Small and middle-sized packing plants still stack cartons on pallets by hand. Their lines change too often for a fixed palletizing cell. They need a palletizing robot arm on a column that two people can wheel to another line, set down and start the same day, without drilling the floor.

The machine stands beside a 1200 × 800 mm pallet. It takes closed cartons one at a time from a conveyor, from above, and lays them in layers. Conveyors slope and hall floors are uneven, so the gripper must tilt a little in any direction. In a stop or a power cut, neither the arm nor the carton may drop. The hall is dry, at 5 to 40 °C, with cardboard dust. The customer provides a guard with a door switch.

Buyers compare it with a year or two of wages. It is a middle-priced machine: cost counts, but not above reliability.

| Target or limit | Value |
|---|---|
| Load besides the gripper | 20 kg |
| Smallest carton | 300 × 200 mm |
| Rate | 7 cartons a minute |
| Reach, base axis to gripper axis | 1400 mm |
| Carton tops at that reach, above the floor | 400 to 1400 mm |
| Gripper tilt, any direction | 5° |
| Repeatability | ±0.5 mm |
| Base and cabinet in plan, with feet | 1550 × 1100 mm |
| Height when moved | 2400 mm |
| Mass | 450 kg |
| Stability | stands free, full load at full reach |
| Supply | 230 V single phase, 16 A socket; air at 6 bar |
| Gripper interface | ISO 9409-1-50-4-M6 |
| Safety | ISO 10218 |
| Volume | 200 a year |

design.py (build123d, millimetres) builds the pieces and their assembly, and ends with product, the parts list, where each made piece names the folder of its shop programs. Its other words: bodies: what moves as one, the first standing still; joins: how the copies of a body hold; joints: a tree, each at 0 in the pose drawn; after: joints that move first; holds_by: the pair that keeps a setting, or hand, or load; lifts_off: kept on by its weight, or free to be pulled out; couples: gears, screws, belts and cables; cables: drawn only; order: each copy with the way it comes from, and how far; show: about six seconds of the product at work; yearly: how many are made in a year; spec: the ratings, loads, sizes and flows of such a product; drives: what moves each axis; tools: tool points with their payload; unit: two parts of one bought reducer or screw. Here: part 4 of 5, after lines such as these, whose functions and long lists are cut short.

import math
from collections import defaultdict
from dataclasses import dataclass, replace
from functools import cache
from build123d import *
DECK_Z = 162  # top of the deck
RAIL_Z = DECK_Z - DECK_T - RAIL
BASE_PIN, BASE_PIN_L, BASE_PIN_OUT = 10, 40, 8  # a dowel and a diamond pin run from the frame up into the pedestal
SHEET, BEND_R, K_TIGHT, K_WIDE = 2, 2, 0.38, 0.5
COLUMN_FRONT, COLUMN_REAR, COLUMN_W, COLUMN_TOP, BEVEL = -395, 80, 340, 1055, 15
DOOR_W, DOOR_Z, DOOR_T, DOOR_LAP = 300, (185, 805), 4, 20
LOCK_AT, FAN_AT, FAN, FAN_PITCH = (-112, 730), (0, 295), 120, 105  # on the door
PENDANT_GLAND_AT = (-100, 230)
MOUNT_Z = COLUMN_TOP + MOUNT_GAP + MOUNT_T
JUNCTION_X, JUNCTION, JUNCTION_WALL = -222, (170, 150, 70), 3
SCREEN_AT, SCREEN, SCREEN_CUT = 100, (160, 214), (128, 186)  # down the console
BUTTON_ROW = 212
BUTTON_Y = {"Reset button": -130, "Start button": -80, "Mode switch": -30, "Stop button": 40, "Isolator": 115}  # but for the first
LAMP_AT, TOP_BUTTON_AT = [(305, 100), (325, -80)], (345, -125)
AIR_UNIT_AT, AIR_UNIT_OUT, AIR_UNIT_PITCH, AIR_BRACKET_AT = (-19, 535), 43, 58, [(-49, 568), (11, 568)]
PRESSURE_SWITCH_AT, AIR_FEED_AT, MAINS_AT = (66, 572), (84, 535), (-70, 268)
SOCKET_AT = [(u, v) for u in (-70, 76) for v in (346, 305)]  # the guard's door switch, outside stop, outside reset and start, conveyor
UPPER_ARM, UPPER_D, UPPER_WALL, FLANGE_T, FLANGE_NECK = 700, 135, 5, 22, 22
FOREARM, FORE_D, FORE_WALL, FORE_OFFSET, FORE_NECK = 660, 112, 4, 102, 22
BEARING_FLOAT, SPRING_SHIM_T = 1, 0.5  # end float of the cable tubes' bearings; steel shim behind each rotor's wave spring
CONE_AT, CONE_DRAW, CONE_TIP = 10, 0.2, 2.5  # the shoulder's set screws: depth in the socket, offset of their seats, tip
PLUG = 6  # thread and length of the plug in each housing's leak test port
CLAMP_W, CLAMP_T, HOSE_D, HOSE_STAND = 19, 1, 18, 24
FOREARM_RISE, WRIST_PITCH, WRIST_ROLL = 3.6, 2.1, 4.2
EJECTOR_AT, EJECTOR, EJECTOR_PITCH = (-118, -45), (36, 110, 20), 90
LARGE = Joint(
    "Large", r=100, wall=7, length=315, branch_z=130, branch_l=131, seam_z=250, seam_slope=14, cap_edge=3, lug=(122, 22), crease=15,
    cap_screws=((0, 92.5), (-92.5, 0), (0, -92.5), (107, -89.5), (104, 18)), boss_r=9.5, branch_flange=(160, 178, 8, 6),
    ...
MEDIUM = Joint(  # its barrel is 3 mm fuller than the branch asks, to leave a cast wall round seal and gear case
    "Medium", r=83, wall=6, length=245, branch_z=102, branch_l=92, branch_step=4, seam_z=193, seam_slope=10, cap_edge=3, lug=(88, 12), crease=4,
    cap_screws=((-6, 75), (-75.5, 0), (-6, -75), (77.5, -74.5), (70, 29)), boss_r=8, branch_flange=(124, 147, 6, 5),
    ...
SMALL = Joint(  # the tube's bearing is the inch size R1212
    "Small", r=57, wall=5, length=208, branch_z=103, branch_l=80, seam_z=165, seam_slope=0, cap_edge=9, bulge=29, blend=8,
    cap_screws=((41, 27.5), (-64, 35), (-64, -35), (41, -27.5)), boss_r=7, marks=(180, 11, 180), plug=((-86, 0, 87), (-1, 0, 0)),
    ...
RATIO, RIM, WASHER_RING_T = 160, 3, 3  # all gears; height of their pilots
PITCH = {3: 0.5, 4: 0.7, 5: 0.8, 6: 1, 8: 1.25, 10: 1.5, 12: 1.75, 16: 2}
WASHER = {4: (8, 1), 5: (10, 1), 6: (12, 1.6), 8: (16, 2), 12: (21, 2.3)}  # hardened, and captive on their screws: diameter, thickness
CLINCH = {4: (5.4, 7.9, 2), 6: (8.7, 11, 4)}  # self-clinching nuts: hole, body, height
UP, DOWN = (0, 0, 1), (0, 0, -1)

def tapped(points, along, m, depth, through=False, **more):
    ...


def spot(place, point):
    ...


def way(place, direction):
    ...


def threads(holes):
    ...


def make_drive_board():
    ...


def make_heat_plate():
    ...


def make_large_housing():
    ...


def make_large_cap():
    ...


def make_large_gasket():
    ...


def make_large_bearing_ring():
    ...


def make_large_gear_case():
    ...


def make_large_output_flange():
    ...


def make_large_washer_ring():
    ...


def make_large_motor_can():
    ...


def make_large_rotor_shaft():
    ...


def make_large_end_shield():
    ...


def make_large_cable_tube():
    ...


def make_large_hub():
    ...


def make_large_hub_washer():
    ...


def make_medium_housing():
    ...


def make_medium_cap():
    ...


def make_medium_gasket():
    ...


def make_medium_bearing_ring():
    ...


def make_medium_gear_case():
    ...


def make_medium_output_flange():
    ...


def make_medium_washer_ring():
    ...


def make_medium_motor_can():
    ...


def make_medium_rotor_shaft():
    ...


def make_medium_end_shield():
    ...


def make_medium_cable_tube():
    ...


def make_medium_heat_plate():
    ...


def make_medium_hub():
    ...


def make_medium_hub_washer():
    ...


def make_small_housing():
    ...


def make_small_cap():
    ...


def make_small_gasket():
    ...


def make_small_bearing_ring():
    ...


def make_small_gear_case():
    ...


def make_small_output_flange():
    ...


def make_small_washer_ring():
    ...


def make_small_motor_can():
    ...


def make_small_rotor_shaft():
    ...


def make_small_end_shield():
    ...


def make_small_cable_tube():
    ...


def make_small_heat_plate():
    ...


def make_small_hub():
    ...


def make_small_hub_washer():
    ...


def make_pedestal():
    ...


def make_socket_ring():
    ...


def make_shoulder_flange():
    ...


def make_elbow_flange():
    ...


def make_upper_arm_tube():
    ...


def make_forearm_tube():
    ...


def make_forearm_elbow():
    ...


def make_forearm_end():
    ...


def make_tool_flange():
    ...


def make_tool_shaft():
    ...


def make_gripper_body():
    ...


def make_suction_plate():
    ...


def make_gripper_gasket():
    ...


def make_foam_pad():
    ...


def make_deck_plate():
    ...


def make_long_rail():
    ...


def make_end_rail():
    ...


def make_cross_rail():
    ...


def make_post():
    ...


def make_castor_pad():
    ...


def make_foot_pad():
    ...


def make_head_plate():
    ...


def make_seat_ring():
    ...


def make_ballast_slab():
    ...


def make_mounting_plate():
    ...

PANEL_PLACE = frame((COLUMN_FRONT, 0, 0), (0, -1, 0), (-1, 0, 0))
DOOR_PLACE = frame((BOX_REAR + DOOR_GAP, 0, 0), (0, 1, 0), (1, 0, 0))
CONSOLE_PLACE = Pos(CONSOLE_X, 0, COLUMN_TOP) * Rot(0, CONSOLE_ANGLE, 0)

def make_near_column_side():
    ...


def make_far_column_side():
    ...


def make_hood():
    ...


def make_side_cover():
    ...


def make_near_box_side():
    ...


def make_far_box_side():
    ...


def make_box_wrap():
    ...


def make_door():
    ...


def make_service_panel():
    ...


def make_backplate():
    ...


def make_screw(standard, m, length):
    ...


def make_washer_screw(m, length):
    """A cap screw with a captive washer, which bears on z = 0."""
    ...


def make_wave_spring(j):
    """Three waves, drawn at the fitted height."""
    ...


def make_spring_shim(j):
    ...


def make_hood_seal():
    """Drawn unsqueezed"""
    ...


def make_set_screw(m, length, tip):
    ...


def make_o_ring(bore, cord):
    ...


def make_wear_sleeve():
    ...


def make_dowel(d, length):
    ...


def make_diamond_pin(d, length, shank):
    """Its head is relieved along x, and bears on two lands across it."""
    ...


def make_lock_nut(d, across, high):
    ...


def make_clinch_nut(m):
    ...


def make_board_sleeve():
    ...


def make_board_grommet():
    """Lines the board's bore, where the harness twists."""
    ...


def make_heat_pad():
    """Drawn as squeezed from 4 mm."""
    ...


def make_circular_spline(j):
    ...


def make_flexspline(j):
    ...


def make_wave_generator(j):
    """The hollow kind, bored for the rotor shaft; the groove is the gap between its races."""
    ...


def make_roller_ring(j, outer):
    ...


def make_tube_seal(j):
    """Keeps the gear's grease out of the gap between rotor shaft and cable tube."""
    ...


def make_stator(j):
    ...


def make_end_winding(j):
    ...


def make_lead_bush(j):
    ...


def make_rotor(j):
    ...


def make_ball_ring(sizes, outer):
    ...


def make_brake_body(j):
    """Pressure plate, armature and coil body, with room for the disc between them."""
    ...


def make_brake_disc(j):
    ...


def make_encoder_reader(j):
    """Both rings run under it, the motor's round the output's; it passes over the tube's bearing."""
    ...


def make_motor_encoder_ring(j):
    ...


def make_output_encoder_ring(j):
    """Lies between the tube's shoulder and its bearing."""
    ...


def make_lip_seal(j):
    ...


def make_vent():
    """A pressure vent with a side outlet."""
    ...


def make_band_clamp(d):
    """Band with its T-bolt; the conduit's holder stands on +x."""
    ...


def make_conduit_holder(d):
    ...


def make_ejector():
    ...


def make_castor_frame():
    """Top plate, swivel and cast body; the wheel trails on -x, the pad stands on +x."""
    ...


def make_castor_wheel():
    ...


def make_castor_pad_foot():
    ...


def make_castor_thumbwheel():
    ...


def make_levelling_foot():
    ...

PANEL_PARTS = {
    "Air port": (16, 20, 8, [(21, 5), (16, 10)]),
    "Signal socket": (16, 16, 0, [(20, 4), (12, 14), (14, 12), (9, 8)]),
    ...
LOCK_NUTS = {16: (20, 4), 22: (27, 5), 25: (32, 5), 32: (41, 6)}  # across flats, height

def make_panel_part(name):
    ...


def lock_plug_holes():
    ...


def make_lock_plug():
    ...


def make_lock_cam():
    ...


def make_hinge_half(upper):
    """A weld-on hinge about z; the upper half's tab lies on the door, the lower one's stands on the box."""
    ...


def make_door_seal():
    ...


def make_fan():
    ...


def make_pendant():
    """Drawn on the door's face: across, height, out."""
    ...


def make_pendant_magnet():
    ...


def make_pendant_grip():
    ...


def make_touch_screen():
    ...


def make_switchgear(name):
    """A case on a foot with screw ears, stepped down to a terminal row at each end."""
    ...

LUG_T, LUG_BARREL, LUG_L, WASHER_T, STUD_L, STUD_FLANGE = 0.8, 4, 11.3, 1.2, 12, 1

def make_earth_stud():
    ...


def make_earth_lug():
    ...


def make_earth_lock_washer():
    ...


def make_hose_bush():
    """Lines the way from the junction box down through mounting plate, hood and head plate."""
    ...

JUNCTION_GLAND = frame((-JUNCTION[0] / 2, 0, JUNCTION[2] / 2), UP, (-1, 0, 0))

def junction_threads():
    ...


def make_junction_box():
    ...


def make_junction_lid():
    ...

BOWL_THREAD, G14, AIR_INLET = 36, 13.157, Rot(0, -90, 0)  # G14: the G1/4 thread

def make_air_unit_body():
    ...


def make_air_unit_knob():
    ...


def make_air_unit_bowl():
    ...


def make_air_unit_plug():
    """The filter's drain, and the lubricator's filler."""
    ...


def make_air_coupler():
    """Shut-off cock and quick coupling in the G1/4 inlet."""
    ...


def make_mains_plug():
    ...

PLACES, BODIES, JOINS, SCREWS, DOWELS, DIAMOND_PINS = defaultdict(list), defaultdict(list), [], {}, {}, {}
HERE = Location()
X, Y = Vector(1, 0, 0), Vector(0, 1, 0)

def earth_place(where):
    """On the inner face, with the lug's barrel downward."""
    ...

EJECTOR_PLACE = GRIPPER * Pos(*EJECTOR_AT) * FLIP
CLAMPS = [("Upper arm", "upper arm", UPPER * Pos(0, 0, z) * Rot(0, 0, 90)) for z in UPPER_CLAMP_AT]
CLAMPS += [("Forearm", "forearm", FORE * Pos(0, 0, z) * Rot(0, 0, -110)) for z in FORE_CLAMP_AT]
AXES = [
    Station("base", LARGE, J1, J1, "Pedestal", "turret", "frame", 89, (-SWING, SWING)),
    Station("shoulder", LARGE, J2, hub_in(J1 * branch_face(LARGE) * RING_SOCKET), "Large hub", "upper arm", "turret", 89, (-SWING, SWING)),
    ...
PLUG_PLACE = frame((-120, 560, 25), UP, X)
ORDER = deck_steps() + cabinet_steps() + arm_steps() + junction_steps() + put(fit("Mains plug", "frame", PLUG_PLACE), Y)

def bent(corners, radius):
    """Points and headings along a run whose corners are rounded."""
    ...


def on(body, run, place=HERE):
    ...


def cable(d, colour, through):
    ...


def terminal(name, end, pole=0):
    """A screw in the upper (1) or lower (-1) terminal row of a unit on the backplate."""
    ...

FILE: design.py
def cabinet_wiring():
    def link(d, colour, a, b, y):
        return cable(d, colour, on("frame", bent([a, (a.X, y, a.Z), (b.X, y, b.Z), b], 3.2 * d)))

    def to_panel(d, colour, a, at, behind, y):
        end = spot(PANEL_PLACE, (*at, SHEET - behind))
        return cable(d, colour, on("frame", bent([a, (a.X, y, a.Z), (-250, y, a.Z), (-320, end.Y, end.Z), end], 3.2 * d)))

    def to_hood(d, colour, a, place, behind, y, z):
        end, before = spot(place, (0, 0, -behind)), spot(place, (0, 0, -behind - 22 * (d > 5) - 16))
        return cable(d, colour, on("frame", bent([a, (a.X, y, a.Z), (45, y, a.Z), (45, y, z), (200, y, z), (before.X - 60, before.Y, z), before, end], 3.2 * d)))

    def to_door(d, colour, a, y, *run):
        """Hangs down along the hinges, and twists there as the door opens."""
        hang = bent([a, (a.X, y, a.Z), (635, y, 570), (655, 115, 570), (655, 115, 540)], 3.2 * d)
        return cable(d, colour, on("frame", hang) + on("door", bent([(115, 480, -25), (115, 450, -25), *run], 3.2 * d), DOOR_PLACE))

    def to_lug(where, place=HERE):
        """The last corners before an earth lug."""
        z = STUD_FLANGE + LUG_BARREL / 2
        return [spot(place * earth_place(where), p) for p in ((-LUG_L - 14, 0, z + 25), (-LUG_L - 14, 0, z), (-LUG_L, 0, z))]

    def to_stud(where, y, x):
        run = to_lug(where)
        return cable(3, "green", on("frame", bent([earth, (earth.X, y, earth.Z), (x, y, run[0].Z), *run], 10)))

    def console(name):
        return CONSOLE_PLACE * Pos(BUTTON_ROW, BUTTON_Y[name]), PANEL_PARTS[name][1]

    def through_key(name, slack):
        """A console button hangs on the mode switch's contacts for teaching."""
        (a, deep_a), (b, deep_b) = console("Mode switch"), console(name)
        corners = [spot(place, (0, 0, -deep)) for place, deep in ((a, deep_a), (a, deep_a + slack), (b, deep_a + slack), (b, deep_b))]
        return cable(4, "blue", on("frame", bent(corners, 13)))

    def block_end(end, pole):
        return terminal("Terminal block", end, pole)

    def safety(end, pole):
        return terminal("Safety relay", end, pole)

    valve, riser = terminal("Air valve", 1, 0.5), spot(Pos(JUNCTION_X, 0, MOUNT_Z) * JUNCTION_GLAND, (0, 0, -12))
    earth, pair, vacuum = block_end(-1, 3.5), (("red", -2), ("black", 2)), terminal("Controller", -1, 2.5)
    feed, gauge = ([(*at, SHEET - deep) for deep in depths] for at, depths in ((AIR_FEED_AT, (20, 60)), (PRESSURE_SWITCH_AT, (60, 18))))
    to_pendant = (115, PENDANT_GLAND_AT[1], -25), (*PENDANT_GLAND_AT, -25), (*PENDANT_GLAND_AT, 0)
    return [
        # Mains and earth
        to_panel(8, "grey", block_end(-1, -3.5), MAINS_AT, 22, -20),
        to_hood(5, "brown", block_end(1, -3.5), *console("Isolator"), 10, 870),
        to_hood(5, "brown", terminal("Breaker", 1, 0.5), *console("Isolator"), 18, 878),
        link(6, "brown", terminal("Breaker", -1), terminal("Mains filter", 1), -20),
        link(6, "brown", terminal("Mains filter", -1, -1), terminal("Contactor", -1, -1), 0),
        link(6, "brown", terminal("Contactor", 1, -1), terminal("Drive supply", -1, 3.5), 10),
        link(4, "brown", terminal("Mains filter", -1, 1), terminal("Control supply", -1, 3.5), 25),
        *(to_stud(where, y, x) for where, y, x in (("backplate", -66, 510), ("deck", -60, 490), ("box", -30, 85), ("cover", -36, 320), ("column", -48, -60), ("panel", -42, -300))),
        to_door(3, "green", earth, 30, *to_lug("door", DOOR_PLACE.inverse())),
        # 48 V: supply, fuse, contactor; the chopper stays on the arm's side
        link(6.5, "red", terminal("Drive supply", 1, -3.5), terminal("Rail fuse", 1), -8),
        link(6.5, "red", terminal("Rail fuse", -1), terminal("Rail contactor", -1, -1.5), -8),
        link(5, "red", terminal("Rail contactor", 1, -0.5), terminal("Brake chopper", 1, 1), 16),
        link(5, "black", terminal("Drive supply", -1, -3.5), terminal("Brake chopper", 1, -1), -20),
        # Star point: both supplies' minus poles and earth
        link(4, "black", terminal("Control supply", 1, -2.5), terminal("Drive supply", 1, -1.5), -30),
        link(6.5, "green", terminal("Drive supply", -1, -2.5), block_end(1, 3.5), -28),
        # 24 V, and what the bus cable takes into the arm: CAN, the boards' logic, and the brake line
        link(4, "blue", terminal("Control supply", 1, -3.5), terminal("Controller", 1, 3.5), -40),
        link(4, "blue", terminal("Control supply", -1, -3.5), safety(1, 3.5), 30),
        link(4, "green", terminal("Controller", -1, -1.5), terminal("Fuse terminal", 1, 2), 40),
        link(4, "blue", terminal("Control supply", -1, -2.5), terminal("Fuse terminal", -1, 2), 44),
        link(4, "yellow", safety(-1, -1.5), terminal("Fuse terminal", -1, -2), 22),
        # The safety relay's inputs, each of two channels, and its outputs
        to_hood(4, "yellow", safety(1, -3.5), *console("Stop button"), 40, 862),
        to_hood(4, "yellow", safety(1, -2.5), *console("Mode switch"), 34, 858),
        to_hood(4, "blue", safety(1, -1.5), *console("Mode switch"), 46, 866),
        through_key("Reset button", 16),
        to_panel(4, "blue", safety(-1, -0.5), SOCKET_AT[2], 16, 4),  # the reset from outside the guard
        to_door(4, "yellow", safety(1, 2.5), 52, *to_pendant),
        *(to_panel(4, "yellow", safety(-1, k - 3.5), at, 16, 10 + 6 * k) for k, at in enumerate(SOCKET_AT[:2])),
        link(4, "yellow", safety(-1, 0.5), terminal("Contactor", -1, 1), 20),
        link(4, "yellow", safety(-1, 1.5), terminal("Rail contactor", -1, 1.5), 26),
        link(4, "blue", safety(1, 0.5), terminal("Controller", 1, -2.5), 14),
        # The controller's inputs and outputs
        *(link(3, colour, terminal("Controller", -1, -3.5) + X * k, terminal("Air valve", 1, -0.5) + X * k, 35 + k) for colour, k in pair),
        to_hood(4, "blue", terminal("Controller", 1, -1.5), *console("Mode switch"), 52, 872),
        through_key("Start button", 21),
        to_hood(4, "grey", terminal("Controller", 1, -0.5), CONSOLE_PLACE * Pos(SCREEN_AT, 0), 30, 28, 930),
        *(to_hood(4, "blue", terminal("Controller", 1, 0.5 + k), Pos(*at, COLUMN_TOP), 44, -20 - 8 * k, 960) for k, at in enumerate(LAMP_AT)),
        to_hood(4, "blue", terminal("Controller", 1, 2.5), Pos(*TOP_BUTTON_AT, COLUMN_TOP), 22, 58, 975),
        *(to_panel(4, "grey", terminal("Controller", -1, k - 0.5), at, 16, 22 + 6 * k) for k, at in enumerate(SOCKET_AT[2:])),
        to_panel(4, "grey", terminal("Controller", -1, 1.5), PRESSURE_SWITCH_AT, 18, 40),
        *(to_door(3, colour, terminal("Control supply", -1, k / 4), k + 5, *((u, FAN_AT[1] + k, -12) for u in (115, FAN_AT[0] + FAN / 2))) for colour, k in pair),
        to_door(5, "black", terminal("Controller", -1, 3.5), 60, *to_pendant),
        cable(4, "black", on("frame", bent([vacuum, (vacuum.X, -7, vacuum.Z), (JUNCTION_X + 5, -7, vacuum.Z), (JUNCTION_X + 5, -7, riser.Z), riser], 26))),
        # Air
        to_panel(8, "blue", terminal("Air valve", -1), AIR_FEED_AT, 20, 50),
        cable(4, "blue", on("frame", bent(feed + gauge, 13), PANEL_PLACE)),
        cable(8, "blue", on("frame", bent([valve, (valve.X, 0, valve.Z), (JUNCTION_X - 5, 0, valve.Z), (JUNCTION_X - 5, 0, riser.Z), riser], 26))),
    ]


def outside_runs():
    lying = DECK_Z + 4.5
    gland = spot(Pos(JUNCTION_X, 0, MOUNT_Z) * JUNCTION_GLAND, (0, 0, -10))
    held = [on(body, [(((UPPER_D if link == "Upper arm" else FORE_D) / 2 + HOSE_STAND, 0, 0), UP)], place) for link, body, place in CLAMPS]
    split_at, down = Vector(-1004, -200, 1877), (0.15, 0, -1)
    conduit = (on("frame", [(gland, -X), ((-385, 0, 1105), -X), ((-480, 70, 1092), Y), ((-350, 172, 1098), (1, 0.35, 0)), ((-90, 200, 1105), X),
                            ((165, 20, 1102), (0.1, -1, 0))])
               + on("turret", [((130, -363, 1073), -Y), ((130, -451, 1245), UP)])
               + on("upper arm", [((126, -347, 1450), (-0.1, 0.65, 0.75))]) + held[0] + held[1]
               + on("upper arm", [((112, -225, 1960), (0.1, 0.6, 0.8))]) + on("forearm", [((20, -85, 2130), (-1, 0.15, 0.1))]) + held[2] + held[3]
               + on("forearm", [((-655, -130, 2165), (-1, -0.15, 0))])
               + on("head", [((-914, -182, 2130), (-0.85, -0.15, -0.5)), ((-1008, -200, 1991), (-0.2, 0, -1))]) + on("tool", [(split_at, down)]))
    mains = spot(PANEL_PLACE, (*MAINS_AT, SHEET + 60))
    pendant, pendant_gland = spot(DOOR_PLACE, (-100, 422, DOOR_T + 8)), spot(DOOR_PLACE, (*PENDANT_GLAND_AT, DOOR_T - 10))
    return [
        cable(HOSE_D, "black", conduit),
        cable(8, "blue", on("tool", [(split_at, down)]) + on("tool", [((-8, 28, EJECTOR[2] + 20), DOWN), ((-8, 28, 10), DOWN)], EJECTOR_PLACE)),
        cable(4, "black", on("tool", [(split_at, down)]) + on("tool", [((10, 0, EJECTOR[2] + 52), (0.8, -0.4, -0.6)), ((12, -25, EJECTOR[2]), DOWN)], EJECTOR_PLACE)),
        cable(8, "grey", on("frame", [(mains, -X), ((-530, 165, lying + 8), (-0.2, 1, -0.25)), ((-530, 270, lying), (0.2, 1, 0)), ((-410, 445, lying), (0.6, 0.8, 0)),
                                      ((-350, 520, 90), (0.3, 0.2, -1)), ((-220, 560, 10), X), (PLUG_PLACE.position, X)])),
        cable(7, "grey", on("door", [(pendant, DOWN), ((728, -125, 260), (0.1, -0.1, -1))])
              + on("frame", [((690, -215, lying), (-0.6, -0.8, 0)), ((570, -345, lying + 1), (-0.7, -0.7, 0)), ((503, -448, lying + 1), (-0.4, -0.9, 0)), ((490, -482, 120), DOWN),
                             ((495, -400, 70), (0.1, 1, 0)), ((640, -60, 70), (1, 0.5, 0)), ((790, -40, 150), UP)])
              + on("door", [(pendant_gland + X * 40, -X), (pendant_gland, -X)])),
    ]


# ================================================================ what each piece is
SILVER, YELLOW, GREY, DARK = "#b9bec4 paint", "#f2bd12 paint", "#bcc2cc paint", "#33363f paint"
# The A356 castings are in temper T6
ALUMINIUM, STRONG, CAST, STEEL, SHEET_STEEL = "aluminium 6061-T6", "aluminium 7075-T6", "aluminium A356", "mild steel S235", "steel DC01"
PIECES = {}


def made(names, material, finish, folder=None, **more):
    for name in names.split(", "):
        PIECES[name] = {"folder": folder or name.lower().replace(" ", "_"), "material": material, "finish": finish, **more}


def bought(name, label, material, finish, grams, holes=(), **more):
    PIECES[name] = {"bought": label, "material": material, "finish": finish, "grams": grams, **({"threads": threads(holes)} if holes else {}), **more}


def thread(male, d, pitch, low, high):
    return {"male": male, "d": d, "pitch": pitch, "from": [0, 0, low], "to": [0, 0, high]}


made("Deck plate, Long rail, End rail, Cross rail, Post, Castor pad, Foot pad, Head plate, Seat ring", STEEL, DARK)
made("Ballast slab", STEEL, "#26262a paint")
made("Mounting plate", STEEL, "blackened steel")
made("Near column side, Far column side, Hood, Service panel", SHEET_STEEL, GREY)
made("Near box side, Far box side, Box wrap, Door, Side cover", SHEET_STEEL, YELLOW)
made("Backplate", STEEL, "zinc steel")
made("Pedestal, Forearm elbow", CAST, YELLOW)
made("Shoulder flange, Elbow flange, Upper arm tube, Forearm tube, Forearm end", ALUMINIUM, YELLOW)
made("Socket ring", ALUMINIUM, SILVER)
made("Tool flange, Tool shaft, Suction plate", ALUMINIUM, "aluminium")
made("Gripper body", ALUMINIUM, "#1c2740 paint")
made("Gripper gasket", "foam", "black rubber")
made("Foam pad", "foam", "#14264a rubber")
made("Drive board", "FR4", "green")
made("Heat plate, Medium heat plate, Small heat plate", ALUMINIUM, "aluminium")
made("Head housing", CAST, YELLOW, "small_housing")
made("Head cap", "PC-ABS", YELLOW, "small_cap")
# The gear's ratings and the grams of its three parts; the grams of the roller rings; the motor's ratings and the grams of stator, end winding
# and rotor; the brake's torque and grams. Gears, bearings and motors are standard frames; the windings, the gears' hollow bores and boss
# holes, and the brakes and encoders are ordered to these sizes, which no one catalogue lists
for j, gear_data, gear_g, roller_g, motor_data, motor_g, brake_nm, brake_g in (
        (LARGE, "high-torque, 523 N m, mean up to 819 N m, peak 1147 N m", (1150, 460, 690), (618, 832), "8.2 N m, peak 23 N m, wound for 48 V 41 A 2400 rpm", (1097, 185, 683), 7, 1150),
        (MEDIUM, "294 N m, mean up to 451 N m, peak 647 N m", (850, 340, 510), (298, 402), "4.3 N m, peak 12 N m, wound for 48 V 35 A 4000 rpm", (549, 185, 367), 4, 980),
        (SMALL, "high-torque, 87 N m, mean up to 140 N m, peak 229 N m", (210, 84, 126), (127, 173), "1.25 N m, peak 3.5 N m, wound for 48 V 12 A 4800 rpm", (201, 35, 113), 1.4, 290)):
    n = j.name
    made(f"{n} housing", CAST, SILVER)
    made(f"{n} cap", "PC-ABS", SILVER)
    made(f"{n} gasket", "foam", "grey rubber")
    made(f"{n} motor can, {n} end shield, {n} gear case", ALUMINIUM, "aluminium")
    made(f"{n} hub", STRONG if j is LARGE else ALUMINIUM, "aluminium")
    made(f"{n} output flange, {n} bearing ring", STRONG, "aluminium")
    made(f"{n} rotor shaft, {n} washer ring, {n} hub washer", "steel C45", "blackened steel")
    made(f"{n} cable tube", "steel C45", "bright steel")
    for part, bore in (("spline", j.spline_ring), ("throat", j.throat_ring)):
        PIECES[f"{n} {part} O-ring"] = {"bought": f"ORING {bore}x{j.cord}", "material": "rubber NBR"}
    label = f"strain wave reducer, cup component set {j.gear.size} with hollow wave generator, {RATIO} to 1, {gear_data}"
    for part, grams in zip(("circular spline", "flexspline", "wave generator"), gear_g):
        bought(f"{n} {part}", label, "alloy steel", "grey steel", grams)
    for part, grams in zip(("inner", "outer"), roller_g):
        bought(f"{n} roller {part} ring", "crossed roller bearing {} x {} x {}".format(*j.roller), "bearing steel", "bright steel", grams)
    label = f"frameless torque motor {j.motor[0]} x {j.motor[1]}, bore {j.motor[3]}, {motor_data}"
    bought(f"{n} stator", label, "laminated silicon steel", "steel", motor_g[0])
    bought(f"{n} end winding", label, "copper, potted", "copper", motor_g[1])
    bought(f"{n} rotor", label, "steel ring with neodymium magnets", "nickel", motor_g[2])
    bought(f"{n} lead bush", f"silicone cable bush for a {j.wires[2]} mm core", "silicone", "black rubber", round(j.wires[2] / 12, 1))
    for end, sizes in (("front", j.front), ("rear", j.bearing)):
        label = "sealed ball bearing {} x {} x {}".format(*sizes)
        bought(f"{n} {end} bearing inner ring", label, "bearing steel", "bright steel", round(0.3 * sizes[0]))
        bought(f"{n} {end} bearing outer ring", label, "bearing steel", "bright steel", round(0.4 * sizes[1]))
    bought(f"{n} tube seal", "rotary shaft seal {} x {} x {} without spring, FKM".format(j.tube[0], *j.tube_seal), "rubber FKM", "black rubber", round(j.tube[0] / 9, 1))
    label = f"hollow spring-applied brake {brake_nm} N m, 24 V, bore {j.tail_d}, {j.brake[0]} x {j.brake[1]}"
    bought(f"{n} brake", label, "steel", "blackened steel", round(0.88 * brake_g))
    bought(f"{n} brake disc", label, "steel", "grey steel", round(0.12 * brake_g))
    bought(f"{n} lip seal", "rotary shaft seal {} x {} x {}, NBR".format(*j.seal), "rubber NBR", "black rubber", round(j.seal[0] * j.seal[2] / 16))
    if n == j.kind:
        bought(f"{n} wave spring", "wave spring washer {} x {} x {}, {} high as fitted, {} free, {} N".format(*j.spring), "spring steel", "bright steel",
               round(j.spring[0] ** 3 / 43000, 1), flexible=True)
        bought(f"{n} spring shim", f"shim ring {j.bearing[1] - 10} x {j.bearing[1]} x {SPRING_SHIM_T}, steel, DIN 988", "steel", "bright steel", round((j.bearing[1] - 5) / 16, 1))
        label = f"dual absolute magnetic encoder, 19 bit, 5 V, bores {j.tail_d} and {j.tube_bearing[0]}"
        bought(f"{n} encoder reader", label, "FR4", "black plastic", round(j.reader / 3.5))
        bought(f"{n} motor encoder ring", label, "steel", "nickel", round(j.reader ** 2 / 55))
        bought(f"{n} output encoder ring", label, "steel", "nickel", j.tail_d)
        for part in ("inner", "outer"):
            bought(f"{n} tube bearing {part} ring", "sealed ball bearing {} x {} x {}".format(*j.tube_bearing), "bearing steel", "bright steel", round(j.tube_bearing[1] / 9, 1))
for name, (standard, m, length) in SCREWS.items():
    if standard == "SEMS":
        bought(name, "socket cap screw M{} x {}, class 12.9, with captive hardened washer {} x {}".format(m, length, *WASHER[m]), "alloy steel", "blackened steel",
               round(m * m * (length + 3 * m) / 175, 1), threads=[thread(True, m, PITCH[m], WASHER[m][1] - length + 2 * m + 12, WASHER[m][1] - length)])
    else:
        PIECES[name] = {"bought": f"{standard} M{m}x{length}", "finish": "blackened steel" if standard == "ISO4762" else "zinc steel"}
for name, (d, length) in DOWELS.items():
    PIECES[name] = {"bought": f"ISO2338 {d}x{length}"}
for name, (d, length, shank) in DIAMOND_PINS.items():
    bought(name, f"diamond locating pin {d} g6 x {length}, round shank {shank:g} long, hardened", "alloy steel", "bright steel", round(d * d * length / 180, 1))
for m in CLINCH:
    PIECES[f"Clinch nut M{m}"] = {"bought": f"CLINCH M{m}"}
PIECES["Foot nut"], PIECES["Earth nut"] = {"bought": "ISO4035 M16"}, {"bought": "ISO4032 M5"}
PIECES["Port plug"] = {"bought": f"ISO4026 M{PLUG}x{PLUG}", "finish": "blackened steel"}
bought("Cone screw", "set screw with cone point, ISO 4027 M10 x 25, 45H", "alloy steel", "zinc steel", 11, threads=[thread(True, 10, 1.5, 0, -21)])
bought("Wear sleeve", "seal wear sleeve 160 x 15 for a 159.4 shaft, hard stainless steel, ground", "stainless steel 420", "stainless steel", 18)
for d, (_, high) in LOCK_NUTS.items():
    bought(f"Lock nut M{d}", f"panel lock nut M{d} x 1.5", "brass", "nickel", d // 3, threads=[thread(False, d, 1.5, 0, high)])
for name, label, material, finish, grams in (
        ("Air port", "bulkhead push-in fitting M16, 8 mm tube, 10 bar", "brass", "nickel", 28),
        ("Signal socket", "circular connector M12 A, 5 pins, panel, 60 V 4 A, with cap", "brass", "nickel", 30),
        ("Mains connector", "circular power connector, 3 pins, 250 V 25 A, panel socket with its plug", "zinc", "nickel", 160),
        ("Pressure switch", "digital pressure switch 30 x 30, 0 to 10 bar, 24 V", "PBT-GF30", "white plastic", 60),
        ("Signal lamp", "signal lamp 22 mm, LED, 24 V, red dome", "PC", "#ff3b30 plastic", 35),
        ("Top button", "metal push button 16 mm, 24 V 2 A (hand guiding)", "brass", "nickel", 20),
        ("Reset button", "push button 22 mm, blue, 1 NO, 24 V", "PA6", "#2767b0 plastic", 45),
        ("Start button", "push button 22 mm, green, 1 NO, 24 V", "PA6", "#1f8f45 plastic", 45),
        ("Mode switch", "key switch 22 mm, 3 positions (run, teach, free the brakes), two channels, 24 V", "PA6", "black plastic", 80),
        ("Stop button", "mushroom emergency stop, latching, M22, two break contacts, 24 V", "PA6", "#c0281e plastic", 70),
        ("Isolator", "rotary isolator switch 22 mm, 2-pole, 230 V 25 A", "PA6", "black plastic", 110),
        ("Conduit gland", "conduit gland M25 for 18 mm conduit, nylon", "PA6", "black plastic", 20),
        ("Harness gland", "cable gland M32 with long thread and an insert for three cores, nylon", "PA6", "black plastic", 32),
        ("Pendant gland", "cable gland M16, cable 4.5 to 10 mm, nylon", "PA6", "black plastic", 9),
        ("Lock barrel", "quarter-turn cabinet lock 22 mm, with friction spring", "zinc", "chrome", 35)):
    bought(name, label, material, finish, grams, threads=[thread(True, PANEL_PARTS[name][0], 1.5, -PANEL_PARTS[name][1], 0)])
bought("Lock plug", PIECES["Lock barrel"]["bought"], "zinc", "chrome", 18, lock_plug_holes())
bought("Lock cam", "cranked cam 36 mm for a quarter-turn lock, 8 mm square", "steel", "zinc steel", 17)
for name, label, grams in (
        ("Drive supply", "enclosed power supply 230 V to 48 V, 3000 W, 62 A, with built-in fans and overload shutdown", 4000),
        ("Controller", "robot controller 24 V 30 W, CAN FD, 16 inputs, 16 outputs", 1500),
        ("Control supply", "enclosed power supply 230 V to 24 V, 211 W, 8.8 A", 660), ("Brake chopper", "braking chopper 54 V with 300 W resistor", 1100),
        ("Safety relay", "safety relay 24 V, six two-channel inputs, two monitored manual reset inputs, instant and 0.5 s delayed contacts of 6 A", 520),
        ("Air valve", "pneumatic solenoid valve 3/2, G1/4, 24 V DC, two coils", 260),
        ("Mains filter", "mains filter 250 V 20 A", 450), ("Breaker", "circuit breaker 2-pole, 230 V C16", 230),
        ("Terminal block", "terminal block, 8 ways with earth bar, 500 V 32 A", 220), ("Contactor", "contactor 25 A, 24 V DC coil, mirror contact", 480),
        ("Rail contactor", "DC contactor 72 V 80 A, 24 V DC coil, mirror contact", 950), ("Rail fuse", "fuse holder with fuse 22 x 58, 63 A gG, 80 V DC", 210),
        ("Fuse terminal", "terminal block, 5 ways, with a 3 A fuse for the logic and a 5 A fuse for the brakes, 24 V", 90)):
    metal = "supply" in name or name in ("Controller", "Brake chopper", "Mains filter", "Air valve")
    bought(name, label, "aluminium" if metal else "PA6 V0", "aluminium" if metal else "light grey plastic", grams)
bought("Board sleeve", "aluminium spacer sleeve 6 x 3.2 x 3", ALUMINIUM, "aluminium", 0.2)
bought("Board grommet", "silicone sleeve grommet for a 22 mm hole, 22 x 19, 6 long", "silicone", "black rubber", 0.8)
bought("Heat pad", "self-adhesive thermal gap pad 44 x 32 x 4, soft silicone, 5 W/m K", "silicone", "blue rubber", 16)
bought("Door seal", "self-adhesive EPDM foam strip 6 x 3", "foam", "black rubber", 6)
bought("Hood seal", "self-adhesive EPDM foam strip 5 x 5", "foam", "black rubber", 3)
bought("Earth stud", "weld stud M5 x 12, ISO 13918 PT, steel 4.8, copper plated", STEEL, "copper", 1.6, threads=[thread(True, 5, 0.8, 2, STUD_L)])
bought("Earth lug", "crimp ring terminal M5, 1.5-2.5 mm2", "copper, tinned", "tin", 0.8)
bought("Earth lock washer", "spring lock washer M5, DIN 127 B, 5.1 x 9.2 x 1.2", "zinc steel", "zinc steel", 0.4)
bought("Hose bush", "rubber sleeve grommet for a 30 mm hole, 30 x 24, 47 long", "rubber NBR", "black rubber", 16)
bought("Vent", "pressure vent with side outlet, 12 mm stem", "brass", "nickel", 55)
for link, d in (("Upper arm", UPPER_D), ("Forearm", FORE_D)):
    label = f"T-bolt band clamp {d} x {CLAMP_W}, stainless, with clip for 18 mm conduit"
    bought(f"{link} clamp", label, "stainless steel 304", "stainless steel", 110, flexible=True)
    bought(f"{link} conduit holder", label, "PA6", "black plastic", 8)
bought("Ejector", "vacuum ejector with supply and blow-off valves 24 V, vacuum switch, silencer and face seal, -80 kPa, 300 l/min", "aluminium", "aluminium", 220)
for part, material, finish, grams in (("frame", "aluminium", "#e6e2da paint", 620), ("wheel", "PA6", "black plastic", 70), ("pad foot", "rubber NBR", "black rubber", 130),
                                      ("thumbwheel", "PA6", "#d8283c plastic", 25)):
    bought(f"Castor {part}", "levelling castor with screw-down pad, 50 mm wheel, 280 kg", material, finish, grams)
bought("Levelling foot", "levelling foot M16 x 90, base 140, rubber pad, 2000 kg", "steel", "black rubber", 900, threads=[thread(True, 16, 2, 42, RAIL_Z + 20)])
for name in ("Hinge pin half", "Hinge barrel half"):
    bought(name, "weld-on lift-off hinge 12 x 60 with tabs, 30 kg a pair", STEEL, YELLOW, 38)
bought("Fan", "axial fan 120 x 120 x 25, 24 V 4 W, 130 m3/h, with finger guard", "PBT-GF30", "black plastic", 160)
for name, finish, grams in (("Pendant", "black plastic", 1200), ("Pendant grip", YELLOW, 30)):
    bought(name, "teach pendant 7 inch, 24 V, with stop and enabling switch, magnetic back", "PC-ABS", finish, grams)
bought("Pendant magnet", "neodymium disc magnet 30 x 5, N42", "neodymium magnet", "nickel", 26)
bought("Touch screen", "touch panel 7 inch, 24 V 8 W", "PC-ABS", "black plastic", 600)
bought("Junction box", "junction box 170 x 150 x 70 with a fixing flange, ABS, IP65", "ABS", "#d9dde6 plastic", 260, junction_threads())
bought("Junction lid", "lid for junction box 170 x 150, ABS", "ABS", "#d9dde6 plastic", 100)
AIR_LABEL = "filter, regulator and lubricator, size 30, G1/4, 10 bar, with gauge, bracket and outlet elbow"
bought("Air unit body", AIR_LABEL, "aluminium", "#ddd9d2 paint", 480, threads=[
    *({"male": False, "d": BOWL_THREAD, "pitch": 1.5, "from": [x, 0, -38], "to": [x, 0, -28]} for x in (0, AIR_UNIT_PITCH)),
    {"male": False, "d": G14, "pitch": 1.337, "from": [-26.5, 0, 0], "to": [-14, 0, 0]}, *threads(tapped([(AIR_UNIT_PITCH, 0, 16)], DOWN, 8, 8))])
bought("Air unit knob", AIR_LABEL, "steel", "black plastic", 120)
bought("Air unit bowl", AIR_LABEL, "PC", "#c9c6c0 plastic", 60, threads=[thread(True, BOWL_THREAD, 1.5, -38, -30), thread(False, 8, 1.25, -120, -112)])
bought("Air unit plug", AIR_LABEL, "PA6", "black plastic", 5, threads=[thread(True, 8, 1.25, -6, 0)])
bought("Air coupler", "shut-off cock G1/4 with quick coupling and plug, 10 bar", "brass", "nickel", 130, threads=[thread(True, G14, 1.337, 17, 26.5)])
bought("Mains plug", "industrial plug CEE, 230 V 16 A, 2 poles and earth", "PA6", "#2767b0 plastic", 130)


def copies(piece, shape):
    return [place * shape for place in PLACES[piece]]


def axis_joints():
    joints = []
    for a in AXES:
        at = {"at": list(a.place.position), "axis": list(way(a.place, UP))}
        parent, child = (a.output_body, a.housing_body) if a.housing_turns else (a.housing_body, a.output_body)
        joints.append({"name": a.name, "type": "hinge", "on": parent, "moves": child, **at, "range": list(a.range)})
        joints.append({"name": a.rotor_body, "type": "hinge", "on": a.housing_body, "moves": a.rotor_body, **at})
    return joints


def pose(base, shoulder, elbow, turn):
    """Joint angles that keep the gripper level."""
    return {"base": base, "shoulder": shoulder, "elbow": elbow, "wrist pitch": shoulder + elbow - FOREARM_RISE + WRIST_PITCH, "wrist roll": WRIST_ROLL, "tool turn": turn}


if __name__ == "__main__":
    assembly = Compound(children=[
        *copies("Deck plate", make_deck_plate()),  # Deck plate
        *copies("Long rail", make_long_rail()),  # Long rail
        *copies("End rail", make_end_rail()),  # End rail
        *copies("Cross rail", make_cross_rail()),  # Cross rail
        *copies("Castor pad", make_castor_pad()),  # Castor pad
        *copies("Foot pad", make_foot_pad()),  # Foot pad
        *copies("Post", make_post()),  # Post
        *copies("Head plate", make_head_plate()),  # Head plate
        *copies("Seat ring", make_seat_ring()),  # Seat ring
        *copies("Earth stud", make_earth_stud()),  # Earth stud
        *copies("Earth lug", make_earth_lug()),  # Earth lug
        *copies("Earth lock washer", make_earth_lock_washer()),  # Earth lock washer
        *copies("Earth nut", make_lock_nut(5, 8, 4.7)),  # Earth nut
        *copies("Castor frame", make_castor_frame()),  # Castor frame
        *copies("Castor wheel", make_castor_wheel()),  # Castor wheel
        *copies("Castor pad foot", make_castor_pad_foot()),  # Castor pad foot
        *copies("Castor thumbwheel", make_castor_thumbwheel()),  # Castor thumbwheel
        *copies("Levelling foot", make_levelling_foot()),  # Levelling foot
        *copies("Foot nut", make_lock_nut(16, 24, 8)),  # Foot nut
        *copies("Backplate", make_backplate()),  # Backplate
        *copies("Clinch nut M6", make_clinch_nut(6)),  # Clinch nut M6
        *copies("Drive supply", make_switchgear("Drive supply")),  # Drive supply
        *copies("Controller", make_switchgear("Controller")),  # Controller
        *copies("Control supply", make_switchgear("Control supply")),  # Control supply
        *copies("Brake chopper", make_switchgear("Brake chopper")),  # Brake chopper
        *copies("Safety relay", make_switchgear("Safety relay")),  # Safety relay
        *copies("Air valve", make_switchgear("Air valve")),  # Air valve
        *copies("Mains filter", make_switchgear("Mains filter")),  # Mains filter
        *copies("Breaker", make_switchgear("Breaker")),  # Breaker
        *copies("Terminal block", make_switchgear("Terminal block")),  # Terminal block
        *copies("Contactor", make_switchgear("Contactor")),  # Contactor
        *copies("Rail contactor", make_switchgear("Rail contactor")),  # Rail contactor
        *copies("Rail fuse", make_switchgear("Rail fuse")),  # Rail fuse
        *copies("Fuse terminal", make_switchgear("Fuse terminal")),  # Fuse terminal
        *copies("Box wrap", make_box_wrap()),  # Box wrap
        *copies("Near box side", make_near_box_side()),  # Near box side
        *copies("Far box side", make_far_box_side()),  # Far box side
        *copies("Side cover", make_side_cover()),  # Side cover
        *copies("Hinge pin half", make_hinge_half(False)),  # Hinge pin half
        *copies("Door", make_door()),  # Door
        *copies("Hinge barrel half", make_hinge_half(True)),  # Hinge barrel half
        *copies("Fan", make_fan()),  # Fan
        *copies("Door seal", make_door_seal()),  # Door seal
        *copies("Pendant gland", make_panel_part("Pendant gland")),  # Pendant gland
        *copies("Lock nut M16", make_lock_nut(16, *LOCK_NUTS[16])),  # Lock nut M16
        *copies("Lock barrel", make_panel_part("Lock barrel")),  # Lock barrel
        *copies("Lock nut M22", make_lock_nut(22, *LOCK_NUTS[22])),  # Lock nut M22
        *copies("Lock plug", make_lock_plug()),  # Lock plug
        *copies("Lock cam", make_lock_cam()),  # Lock cam
        *copies("Hood", make_hood()),  # Hood
        *copies("Clinch nut M4", make_clinch_nut(4)),  # Clinch nut M4
        *copies("Near column side", make_near_column_side()),  # Near column side
        *copies("Far column side", make_far_column_side()),  # Far column side
        *copies("Harness gland", make_panel_part("Harness gland")),  # Harness gland
        *copies("Lock nut M32", make_lock_nut(32, *LOCK_NUTS[32])),  # Lock nut M32
        *copies("Signal lamp", make_panel_part("Signal lamp")),  # Signal lamp
        *copies("Top button", make_panel_part("Top button")),  # Top button
        *copies("Reset button", make_panel_part("Reset button")),  # Reset button
        *copies("Start button", make_panel_part("Start button")),  # Start button
        *copies("Mode switch", make_panel_part("Mode switch")),  # Mode switch
        *copies("Stop button", make_panel_part("Stop button")),  # Stop button
        *copies("Isolator", make_panel_part("Isolator")),  # Isolator
        *copies("Touch screen", make_touch_screen()),  # Touch screen
        *copies("Service panel", make_service_panel()),  # Service panel
        *copies("Air port", make_panel_part("Air port")),  # Air port
        *copies("Signal socket", make_panel_part("Signal socket")),  # Signal socket
        *copies("Mains connector", make_panel_part("Mains connector")),  # Mains connector
        *copies("Lock nut M25", make_lock_nut(25, *LOCK_NUTS[25])),  # Lock nut M25
        *copies("Pressure switch", make_panel_part("Pressure switch")),  # Pressure switch
        *copies("Air unit body", make_air_unit_body()),  # Air unit body
        *copies("Air unit knob", make_air_unit_knob()),  # Air unit knob
        *copies("Air unit bowl", make_air_unit_bowl()),  # Air unit bowl
        *copies("Air unit plug", make_air_unit_plug()),  # Air unit plug
        *copies("Air coupler", make_air_coupler()),  # Air coupler
        *copies("Ballast slab", make_ballast_slab()),  # Ballast slab
        *copies("Pendant", make_pendant()),  # Pendant
        *copies("Pendant magnet", make_pendant_magnet()),  # Pendant magnet
        *copies("Pendant grip", make_pendant_grip()),  # Pendant grip
        *copies("Hood seal", make_hood_seal()),  # Hood seal
        *copies("Mounting plate", make_mounting_plate()),  # Mounting plate
        *copies("Large housing", make_large_housing()),  # Large housing
        *copies("Large motor can", make_large_motor_can()),  # Large motor can
        *copies("Large rotor shaft", make_large_rotor_shaft()),  # Large rotor shaft
        *copies("Large end shield", make_large_end_shield()),  # Large end shield
        *copies("Large stator", make_stator(LARGE)),  # Large stator
        *copies("Large rotor", make_rotor(LARGE)),  # Large rotor
        *copies("Large front bearing inner ring", make_ball_ring(LARGE.front, False)),  # Large front bearing inner ring
        *copies("Large front bearing outer ring", make_ball_ring(LARGE.front, True)),  # Large front bearing outer ring
        *copies("Large end winding", make_end_winding(LARGE)),  # Large end winding
        *copies("Large lead bush", make_lead_bush(LARGE)),  # Large lead bush
        *copies("Large tube seal", make_tube_seal(LARGE)),  # Large tube seal
        *copies("Large rear bearing inner ring", make_ball_ring(LARGE.bearing, False)),  # Large rear bearing inner ring
        *copies("Large rear bearing outer ring", make_ball_ring(LARGE.bearing, True)),  # Large rear bearing outer ring
        *copies("Large wave spring", make_wave_spring(LARGE)),  # Large wave spring
        *copies("Large spring shim", make_spring_shim(LARGE)),  # Large spring shim
        *copies("Large brake", make_brake_body(LARGE)),  # Large brake
        *copies("Large brake disc", make_brake_disc(LARGE)),  # Large brake disc
        *copies("Large wave generator", make_wave_generator(LARGE)),  # Large wave generator
        *copies("Large output flange", make_large_output_flange()),  # Large output flange
        *copies("Large circular spline", make_circular_spline(LARGE)),  # Large circular spline
        *copies("Large gear case", make_large_gear_case()),  # Large gear case
        *copies("Large spline O-ring", make_o_ring(LARGE.spline_ring, LARGE.cord)),  # Large spline O-ring
        *copies("Large throat O-ring", make_o_ring(LARGE.throat_ring, LARGE.cord)),  # Large throat O-ring
        *copies("Large flexspline", make_flexspline(LARGE)),  # Large flexspline
        *copies("Large washer ring", make_large_washer_ring()),  # Large washer ring
        *copies("Large roller inner ring", make_roller_ring(LARGE, False)),  # Large roller inner ring

        *copies("Large roller outer ring", make_roller_ring(LARGE, True)),  # Large roller outer ring
        *copies("Large bearing ring", make_large_bearing_ring()),  # Large bearing ring
        *copies("Large lip seal", make_lip_seal(LARGE)),  # Large lip seal
        *copies("Pedestal", make_pedestal()),  # Pedestal
        *copies("Wear sleeve", make_wear_sleeve()),  # Wear sleeve
        *copies("Large cable tube", make_large_cable_tube()),  # Large cable tube
        *copies("Large tube bearing inner ring", make_ball_ring(LARGE.tube_bearing, False)),  # Large tube bearing inner ring
        *copies("Large tube bearing outer ring", make_ball_ring(LARGE.tube_bearing, True)),  # Large tube bearing outer ring
        *copies("Large motor encoder ring", make_motor_encoder_ring(LARGE)),  # Large motor encoder ring
        *copies("Large encoder reader", make_encoder_reader(LARGE)),  # Large encoder reader
        *copies("Large output encoder ring", make_output_encoder_ring(LARGE)),  # Large output encoder ring
        *copies("Heat plate", make_heat_plate()),  # Heat plate
        *copies("Heat pad", make_heat_pad()),  # Heat pad
        *copies("Board sleeve", make_board_sleeve()),  # Board sleeve
        *copies("Drive board", make_drive_board()),  # Drive board
        *copies("Board grommet", make_board_grommet()),  # Board grommet
        *copies("Socket ring", make_socket_ring()),  # Socket ring
        *copies("Large hub", make_large_hub()),  # Large hub
        *copies("Large hub washer", make_large_hub_washer()),  # Large hub washer
        *copies("Upper arm tube", make_upper_arm_tube()),  # Upper arm tube
        *copies("Shoulder flange", make_shoulder_flange()),  # Shoulder flange
        *copies("Elbow flange", make_elbow_flange()),  # Elbow flange
        *copies("Medium housing", make_medium_housing()),  # Medium housing
        *copies("Medium motor can", make_medium_motor_can()),  # Medium motor can
        *copies("Medium rotor shaft", make_medium_rotor_shaft()),  # Medium rotor shaft
        *copies("Medium end shield", make_medium_end_shield()),  # Medium end shield
        *copies("Medium stator", make_stator(MEDIUM)),  # Medium stator
        *copies("Medium rotor", make_rotor(MEDIUM)),  # Medium rotor
        *copies("Medium front bearing inner ring", make_ball_ring(MEDIUM.front, False)),  # Medium front bearing inner ring
        *copies("Medium front bearing outer ring", make_ball_ring(MEDIUM.front, True)),  # Medium front bearing outer ring
        *copies("Medium end winding", make_end_winding(MEDIUM)),  # Medium end winding
        *copies("Medium lead bush", make_lead_bush(MEDIUM)),  # Medium lead bush
        *copies("Medium tube seal", make_tube_seal(MEDIUM)),  # Medium tube seal
        *copies("Medium rear bearing inner ring", make_ball_ring(MEDIUM.bearing, False)),  # Medium rear bearing inner ring
        *copies("Medium rear bearing outer ring", make_ball_ring(MEDIUM.bearing, True)),  # Medium rear bearing outer ring
        *copies("Medium brake", make_brake_body(MEDIUM)),  # Medium brake
        *copies("Medium brake disc", make_brake_disc(MEDIUM)),  # Medium brake disc
        *copies("Medium wave generator", make_wave_generator(MEDIUM)),  # Medium wave generator
        *copies("Medium output flange", make_medium_output_flange()),  # Medium output flange
        *copies("Medium circular spline", make_circular_spline(MEDIUM)),  # Medium circular spline
        *copies("Medium gear case", make_medium_gear_case()),  # Medium gear case
        *copies("Medium spline O-ring", make_o_ring(MEDIUM.spline_ring, MEDIUM.cord)),  # Medium spline O-ring
        *copies("Medium throat O-ring", make_o_ring(MEDIUM.throat_ring, MEDIUM.cord)),  # Medium throat O-ring
        *copies("Medium flexspline", make_flexspline(MEDIUM)),  # Medium flexspline
        *copies("Medium washer ring", make_medium_washer_ring()),  # Medium washer ring
        *copies("Medium roller inner ring", make_roller_ring(MEDIUM, False)),  # Medium roller inner ring
        *copies("Medium roller outer ring", make_roller_ring(MEDIUM, True)),  # Medium roller outer ring
        *copies("Medium bearing ring", make_medium_bearing_ring()),  # Medium bearing ring
        *copies("Medium lip seal", make_lip_seal(MEDIUM)),  # Medium lip seal
        *copies("Medium hub", make_medium_hub()),  # Medium hub
        *copies("Medium hub washer", make_medium_hub_washer()),  # Medium hub washer
        *copies("Medium cable tube", make_medium_cable_tube()),  # Medium cable tube
        *copies("Medium heat plate", make_medium_heat_plate()),  # Medium heat plate
        *copies("Forearm tube", make_forearm_tube()),  # Forearm tube
        *copies("Forearm elbow", make_forearm_elbow()),  # Forearm elbow
        *copies("Forearm end", make_forearm_end()),  # Forearm end
        *copies("Small housing", make_small_housing()),  # Small housing
        *copies("Small motor can", make_small_motor_can()),  # Small motor can
        *copies("Small rotor shaft", make_small_rotor_shaft()),  # Small rotor shaft
        *copies("Small end shield", make_small_end_shield()),  # Small end shield
        *copies("Small stator", make_stator(SMALL)),  # Small stator
        *copies("Small rotor", make_rotor(SMALL)),  # Small rotor
        *copies("Small front bearing inner ring", make_ball_ring(SMALL.front, False)),  # Small front bearing inner ring
        *copies("Small front bearing outer ring", make_ball_ring(SMALL.front, True)),  # Small front bearing outer ring
        *copies("Small end winding", make_end_winding(SMALL)),  # Small end winding
        *copies("Small lead bush", make_lead_bush(SMALL)),  # Small lead bush
        *copies("Small tube seal", make_tube_seal(SMALL)),  # Small tube seal
        *copies("Small rear bearing inner ring", make_ball_ring(SMALL.bearing, False)),  # Small rear bearing inner ring
        *copies("Small rear bearing outer ring", make_ball_ring(SMALL.bearing, True)),  # Small rear bearing outer ring
        *copies("Small wave spring", make_wave_spring(SMALL)),  # Small wave spring
        *copies("Small spring shim", make_spring_shim(SMALL)),  # Small spring shim
        *copies("Small brake", make_brake_body(SMALL)),  # Small brake
        *copies("Small brake disc", make_brake_disc(SMALL)),  # Small brake disc
        *copies("Small wave generator", make_wave_generator(SMALL)),  # Small wave generator
        *copies("Small output flange", make_small_output_flange()),  # Small output flange
        *copies("Small circular spline", make_circular_spline(SMALL)),  # Small circular spline
        *copies("Small gear case", make_small_gear_case()),  # Small gear case
        *copies("Small spline O-ring", make_o_ring(SMALL.spline_ring, SMALL.cord)),  # Small spline O-ring
        *copies("Small throat O-ring", make_o_ring(SMALL.throat_ring, SMALL.cord)),  # Small throat O-ring
        *copies("Small flexspline", make_flexspline(SMALL)),  # Small flexspline
        *copies("Small washer ring", make_small_washer_ring()),  # Small washer ring
        *copies("Small roller inner ring", make_roller_ring(SMALL, False)),  # Small roller inner ring
        *copies("Small roller outer ring", make_roller_ring(SMALL, True)),  # Small roller outer ring
        *copies("Small bearing ring", make_small_bearing_ring()),  # Small bearing ring
        *copies("Small lip seal", make_lip_seal(SMALL)),  # Small lip seal
        *copies("Small hub", make_small_hub()),  # Small hub
        *copies("Small hub washer", make_small_hub_washer()),  # Small hub washer
        *copies("Small cable tube", make_small_cable_tube()),  # Small cable tube
        *copies("Small tube bearing inner ring", make_ball_ring(SMALL.tube_bearing, False)),  # Small tube bearing inner ring
        *copies("Small tube bearing outer ring", make_ball_ring(SMALL.tube_bearing, True)),  # Small tube bearing outer ring
        *copies("Small motor encoder ring", make_motor_encoder_ring(SMALL)),  # Small motor encoder ring
        *copies("Small encoder reader", make_encoder_reader(SMALL)),  # Small encoder reader
        *copies("Small output encoder ring", make_output_encoder_ring(SMALL)),  # Small output encoder ring
        *copies("Small heat plate", make_small_heat_plate()),  # Small heat plate
        *copies("Head housing", make_small_housing()),  # Head housing
        *copies("Tool flange", make_tool_flange()),  # Tool flange
        *copies("Tool shaft", make_tool_shaft()),  # Tool shaft
        *copies("Gripper body", make_gripper_body()),  # Gripper body
        *copies("Ejector", make_ejector()),  # Ejector
        *copies("Gripper gasket", make_gripper_gasket()),  # Gripper gasket
        *copies("Suction plate", make_suction_plate()),  # Suction plate
        *copies("Foam pad", make_foam_pad()),  # Foam pad
        *copies("Upper arm clamp", make_band_clamp(UPPER_D)),  # Upper arm clamp
        *copies("Upper arm conduit holder", make_conduit_holder(UPPER_D)),  # Upper arm conduit holder
        *copies("Forearm clamp", make_band_clamp(FORE_D)),  # Forearm clamp
        *copies("Forearm conduit holder", make_conduit_holder(FORE_D)),  # Forearm conduit holder
        *copies("Large gasket", make_large_gasket()),  # Large gasket
        *copies("Large cap", make_large_cap()),  # Large cap
        *copies("Vent", make_vent()),  # Vent
        *copies("Medium gasket", make_medium_gasket()),  # Medium gasket
        *copies("Medium cap", make_medium_cap()),  # Medium cap
        *copies("Small gasket", make_small_gasket()),  # Small gasket
        *copies("Small cap", make_small_cap()),  # Small cap
        *copies("Head cap", make_small_cap()),  # Head cap
        *copies("Junction box", make_junction_box()),  # Junction box
        *copies("Conduit gland", make_panel_part("Conduit gland")),  # Conduit gland
        *copies("Hose bush", make_hose_bush()),  # Hose bush
        *copies("Junction lid", make_junction_lid()),  # Junction lid
        *copies("Mains plug", make_mains_plug()),  # Mains plug
        *copies("Port plug", make_set_screw(PLUG, PLUG, PLUG - 1.2)),  # Port plug
        *copies("Cone screw", make_set_screw(*LARGE.socket[4:6], CONE_TIP)),  # Cone screw
        *copies("Countersunk screw M4x12", make_screw("ISO10642", 4, 12)),  # Countersunk screw M4x12
        *copies("Countersunk screw M6x16", make_screw("ISO10642", 6, 16)),  # Countersunk screw M6x16
        *copies("Cap screw M3x8", make_screw("ISO4762", 3, 8)),  # Cap screw M3x8
        *copies("Cap screw M3x10", make_screw("ISO4762", 3, 10)),  # Cap screw M3x10
        *copies("Cap screw M3x16", make_screw("ISO4762", 3, 16)),  # Cap screw M3x16
        *copies("Cap screw M3x25", make_screw("ISO4762", 3, 25)),  # Cap screw M3x25
        *copies("Cap screw M4x6", make_screw("ISO4762", 4, 6)),  # Cap screw M4x6
        *copies("Cap screw M4x8", make_screw("ISO4762", 4, 8)),  # Cap screw M4x8
        *copies("Cap screw M4x10", make_screw("ISO4762", 4, 10)),  # Cap screw M4x10
        *copies("Cap screw M4x16", make_screw("ISO4762", 4, 16)),  # Cap screw M4x16
        *copies("Cap screw M4x20", make_screw("ISO4762", 4, 20)),  # Cap screw M4x20
        *copies("Cap screw M4x25", make_screw("ISO4762", 4, 25)),  # Cap screw M4x25
        *copies("Cap screw M4x30", make_screw("ISO4762", 4, 30)),  # Cap screw M4x30
        *copies("Cap screw M5x12", make_screw("ISO4762", 5, 12)),  # Cap screw M5x12
        *copies("Cap screw M5x25", make_screw("ISO4762", 5, 25)),  # Cap screw M5x25
        *copies("Cap screw M6x20", make_screw("ISO4762", 6, 20)),  # Cap screw M6x20
        *copies("Cap screw M6x25", make_screw("ISO4762", 6, 25)),  # Cap screw M6x25
        *copies("Cap screw M6x30", make_screw("ISO4762", 6, 30)),  # Cap screw M6x30
        *copies("Cap screw M6x35", make_screw("ISO4762", 6, 35)),  # Cap screw M6x35
        *copies("Cap screw M6x40", make_screw("ISO4762", 6, 40)),  # Cap screw M6x40
        *copies("Cap screw M8x16", make_screw("ISO4762", 8, 16)),  # Cap screw M8x16
        *copies("Cap screw M8x20", make_screw("ISO4762", 8, 20)),  # Cap screw M8x20
        *copies("Cap screw M8x30", make_screw("ISO4762", 8, 30)),  # Cap screw M8x30
        *copies("Cap screw M8x45", make_screw("ISO4762", 8, 45)),  # Cap screw M8x45
        *copies("Cap screw M10x30", make_screw("ISO4762", 10, 30)),  # Cap screw M10x30
        *copies("Cap screw M12x35", make_screw("ISO4762", 12, 35)),  # Cap screw M12x35
        *copies("Washer screw M4x35", make_washer_screw(4, 35)),  # Washer screw M4x35
        *copies("Washer screw M5x35", make_washer_screw(5, 35)),  # Washer screw M5x35
        *copies("Washer screw M6x55", make_washer_screw(6, 55)),  # Washer screw M6x55
        *copies("Washer screw M8x60", make_washer_screw(8, 60)),  # Washer screw M8x60
        *copies("Washer screw M12x60", make_washer_screw(12, 60)),  # Washer screw M12x60
        *copies("Button screw M4x6", make_screw("ISO7380", 4, 6)),  # Button screw M4x6
        *copies("Button screw M4x8", make_screw("ISO7380", 4, 8)),  # Button screw M4x8
        *copies("Button screw M4x10", make_screw("ISO7380", 4, 10)),  # Button screw M4x10
        *copies("Dowel 4x12", make_dowel(4, 12)),  # Dowel 4x12
        *copies("Dowel 5x16", make_dowel(5, 16)),  # Dowel 5x16
        *copies("Dowel 6x16", make_dowel(6, 16)),  # Dowel 6x16
        *copies("Dowel 8x16", make_dowel(8, 16)),  # Dowel 8x16
        *copies("Dowel 10x40", make_dowel(BASE_PIN, BASE_PIN_L)),  # Dowel 10x40
        *copies("Diamond pin 4x12", make_diamond_pin(*DIAMOND_PINS["Diamond pin 4x12"])),  # Diamond pin 4x12
        *copies("Diamond pin 4x16", make_diamond_pin(*DIAMOND_PINS["Diamond pin 4x16"])),  # Diamond pin 4x16
        *copies("Diamond pin 5x16", make_diamond_pin(*DIAMOND_PINS["Diamond pin 5x16"])),  # Diamond pin 5x16
        *copies("Diamond pin 6x16", make_diamond_pin(*DIAMOND_PINS["Diamond pin 6x16"])),  # Diamond pin 6x16
        *copies("Diamond pin 8x16", make_diamond_pin(*DIAMOND_PINS["Diamond pin 8x16"])),  # Diamond pin 8x16
        *copies("Diamond pin 10x40", make_diamond_pin(*DIAMOND_PINS["Diamond pin 10x40"])),  # Diamond pin 10x40
        *copies("Short-head diamond pin 4x16", make_diamond_pin(*DIAMOND_PINS["Short-head diamond pin 4x16"])),  # Short-head diamond pin 4x16
    ])

product = {
    "name": "Movable column palletizing arm, six axes, 20 kg",
    "yearly": 200,
    "pieces": PIECES,
    "bodies": dict(BODIES),
    # Every screw in the arm and gripper goes in with threadlocker; those of the gears, output bearings and pedestal are class 12.9, and bear on
    # hardened washers or on 7075. Flange sealant lies between each hub and its output flange, and heat paste on the heat plates' shelves
    # Dowels, clinch nuts and shaft seals are drawn at their holes' size; their interference is the standard part's own
    "joins": JOINS,
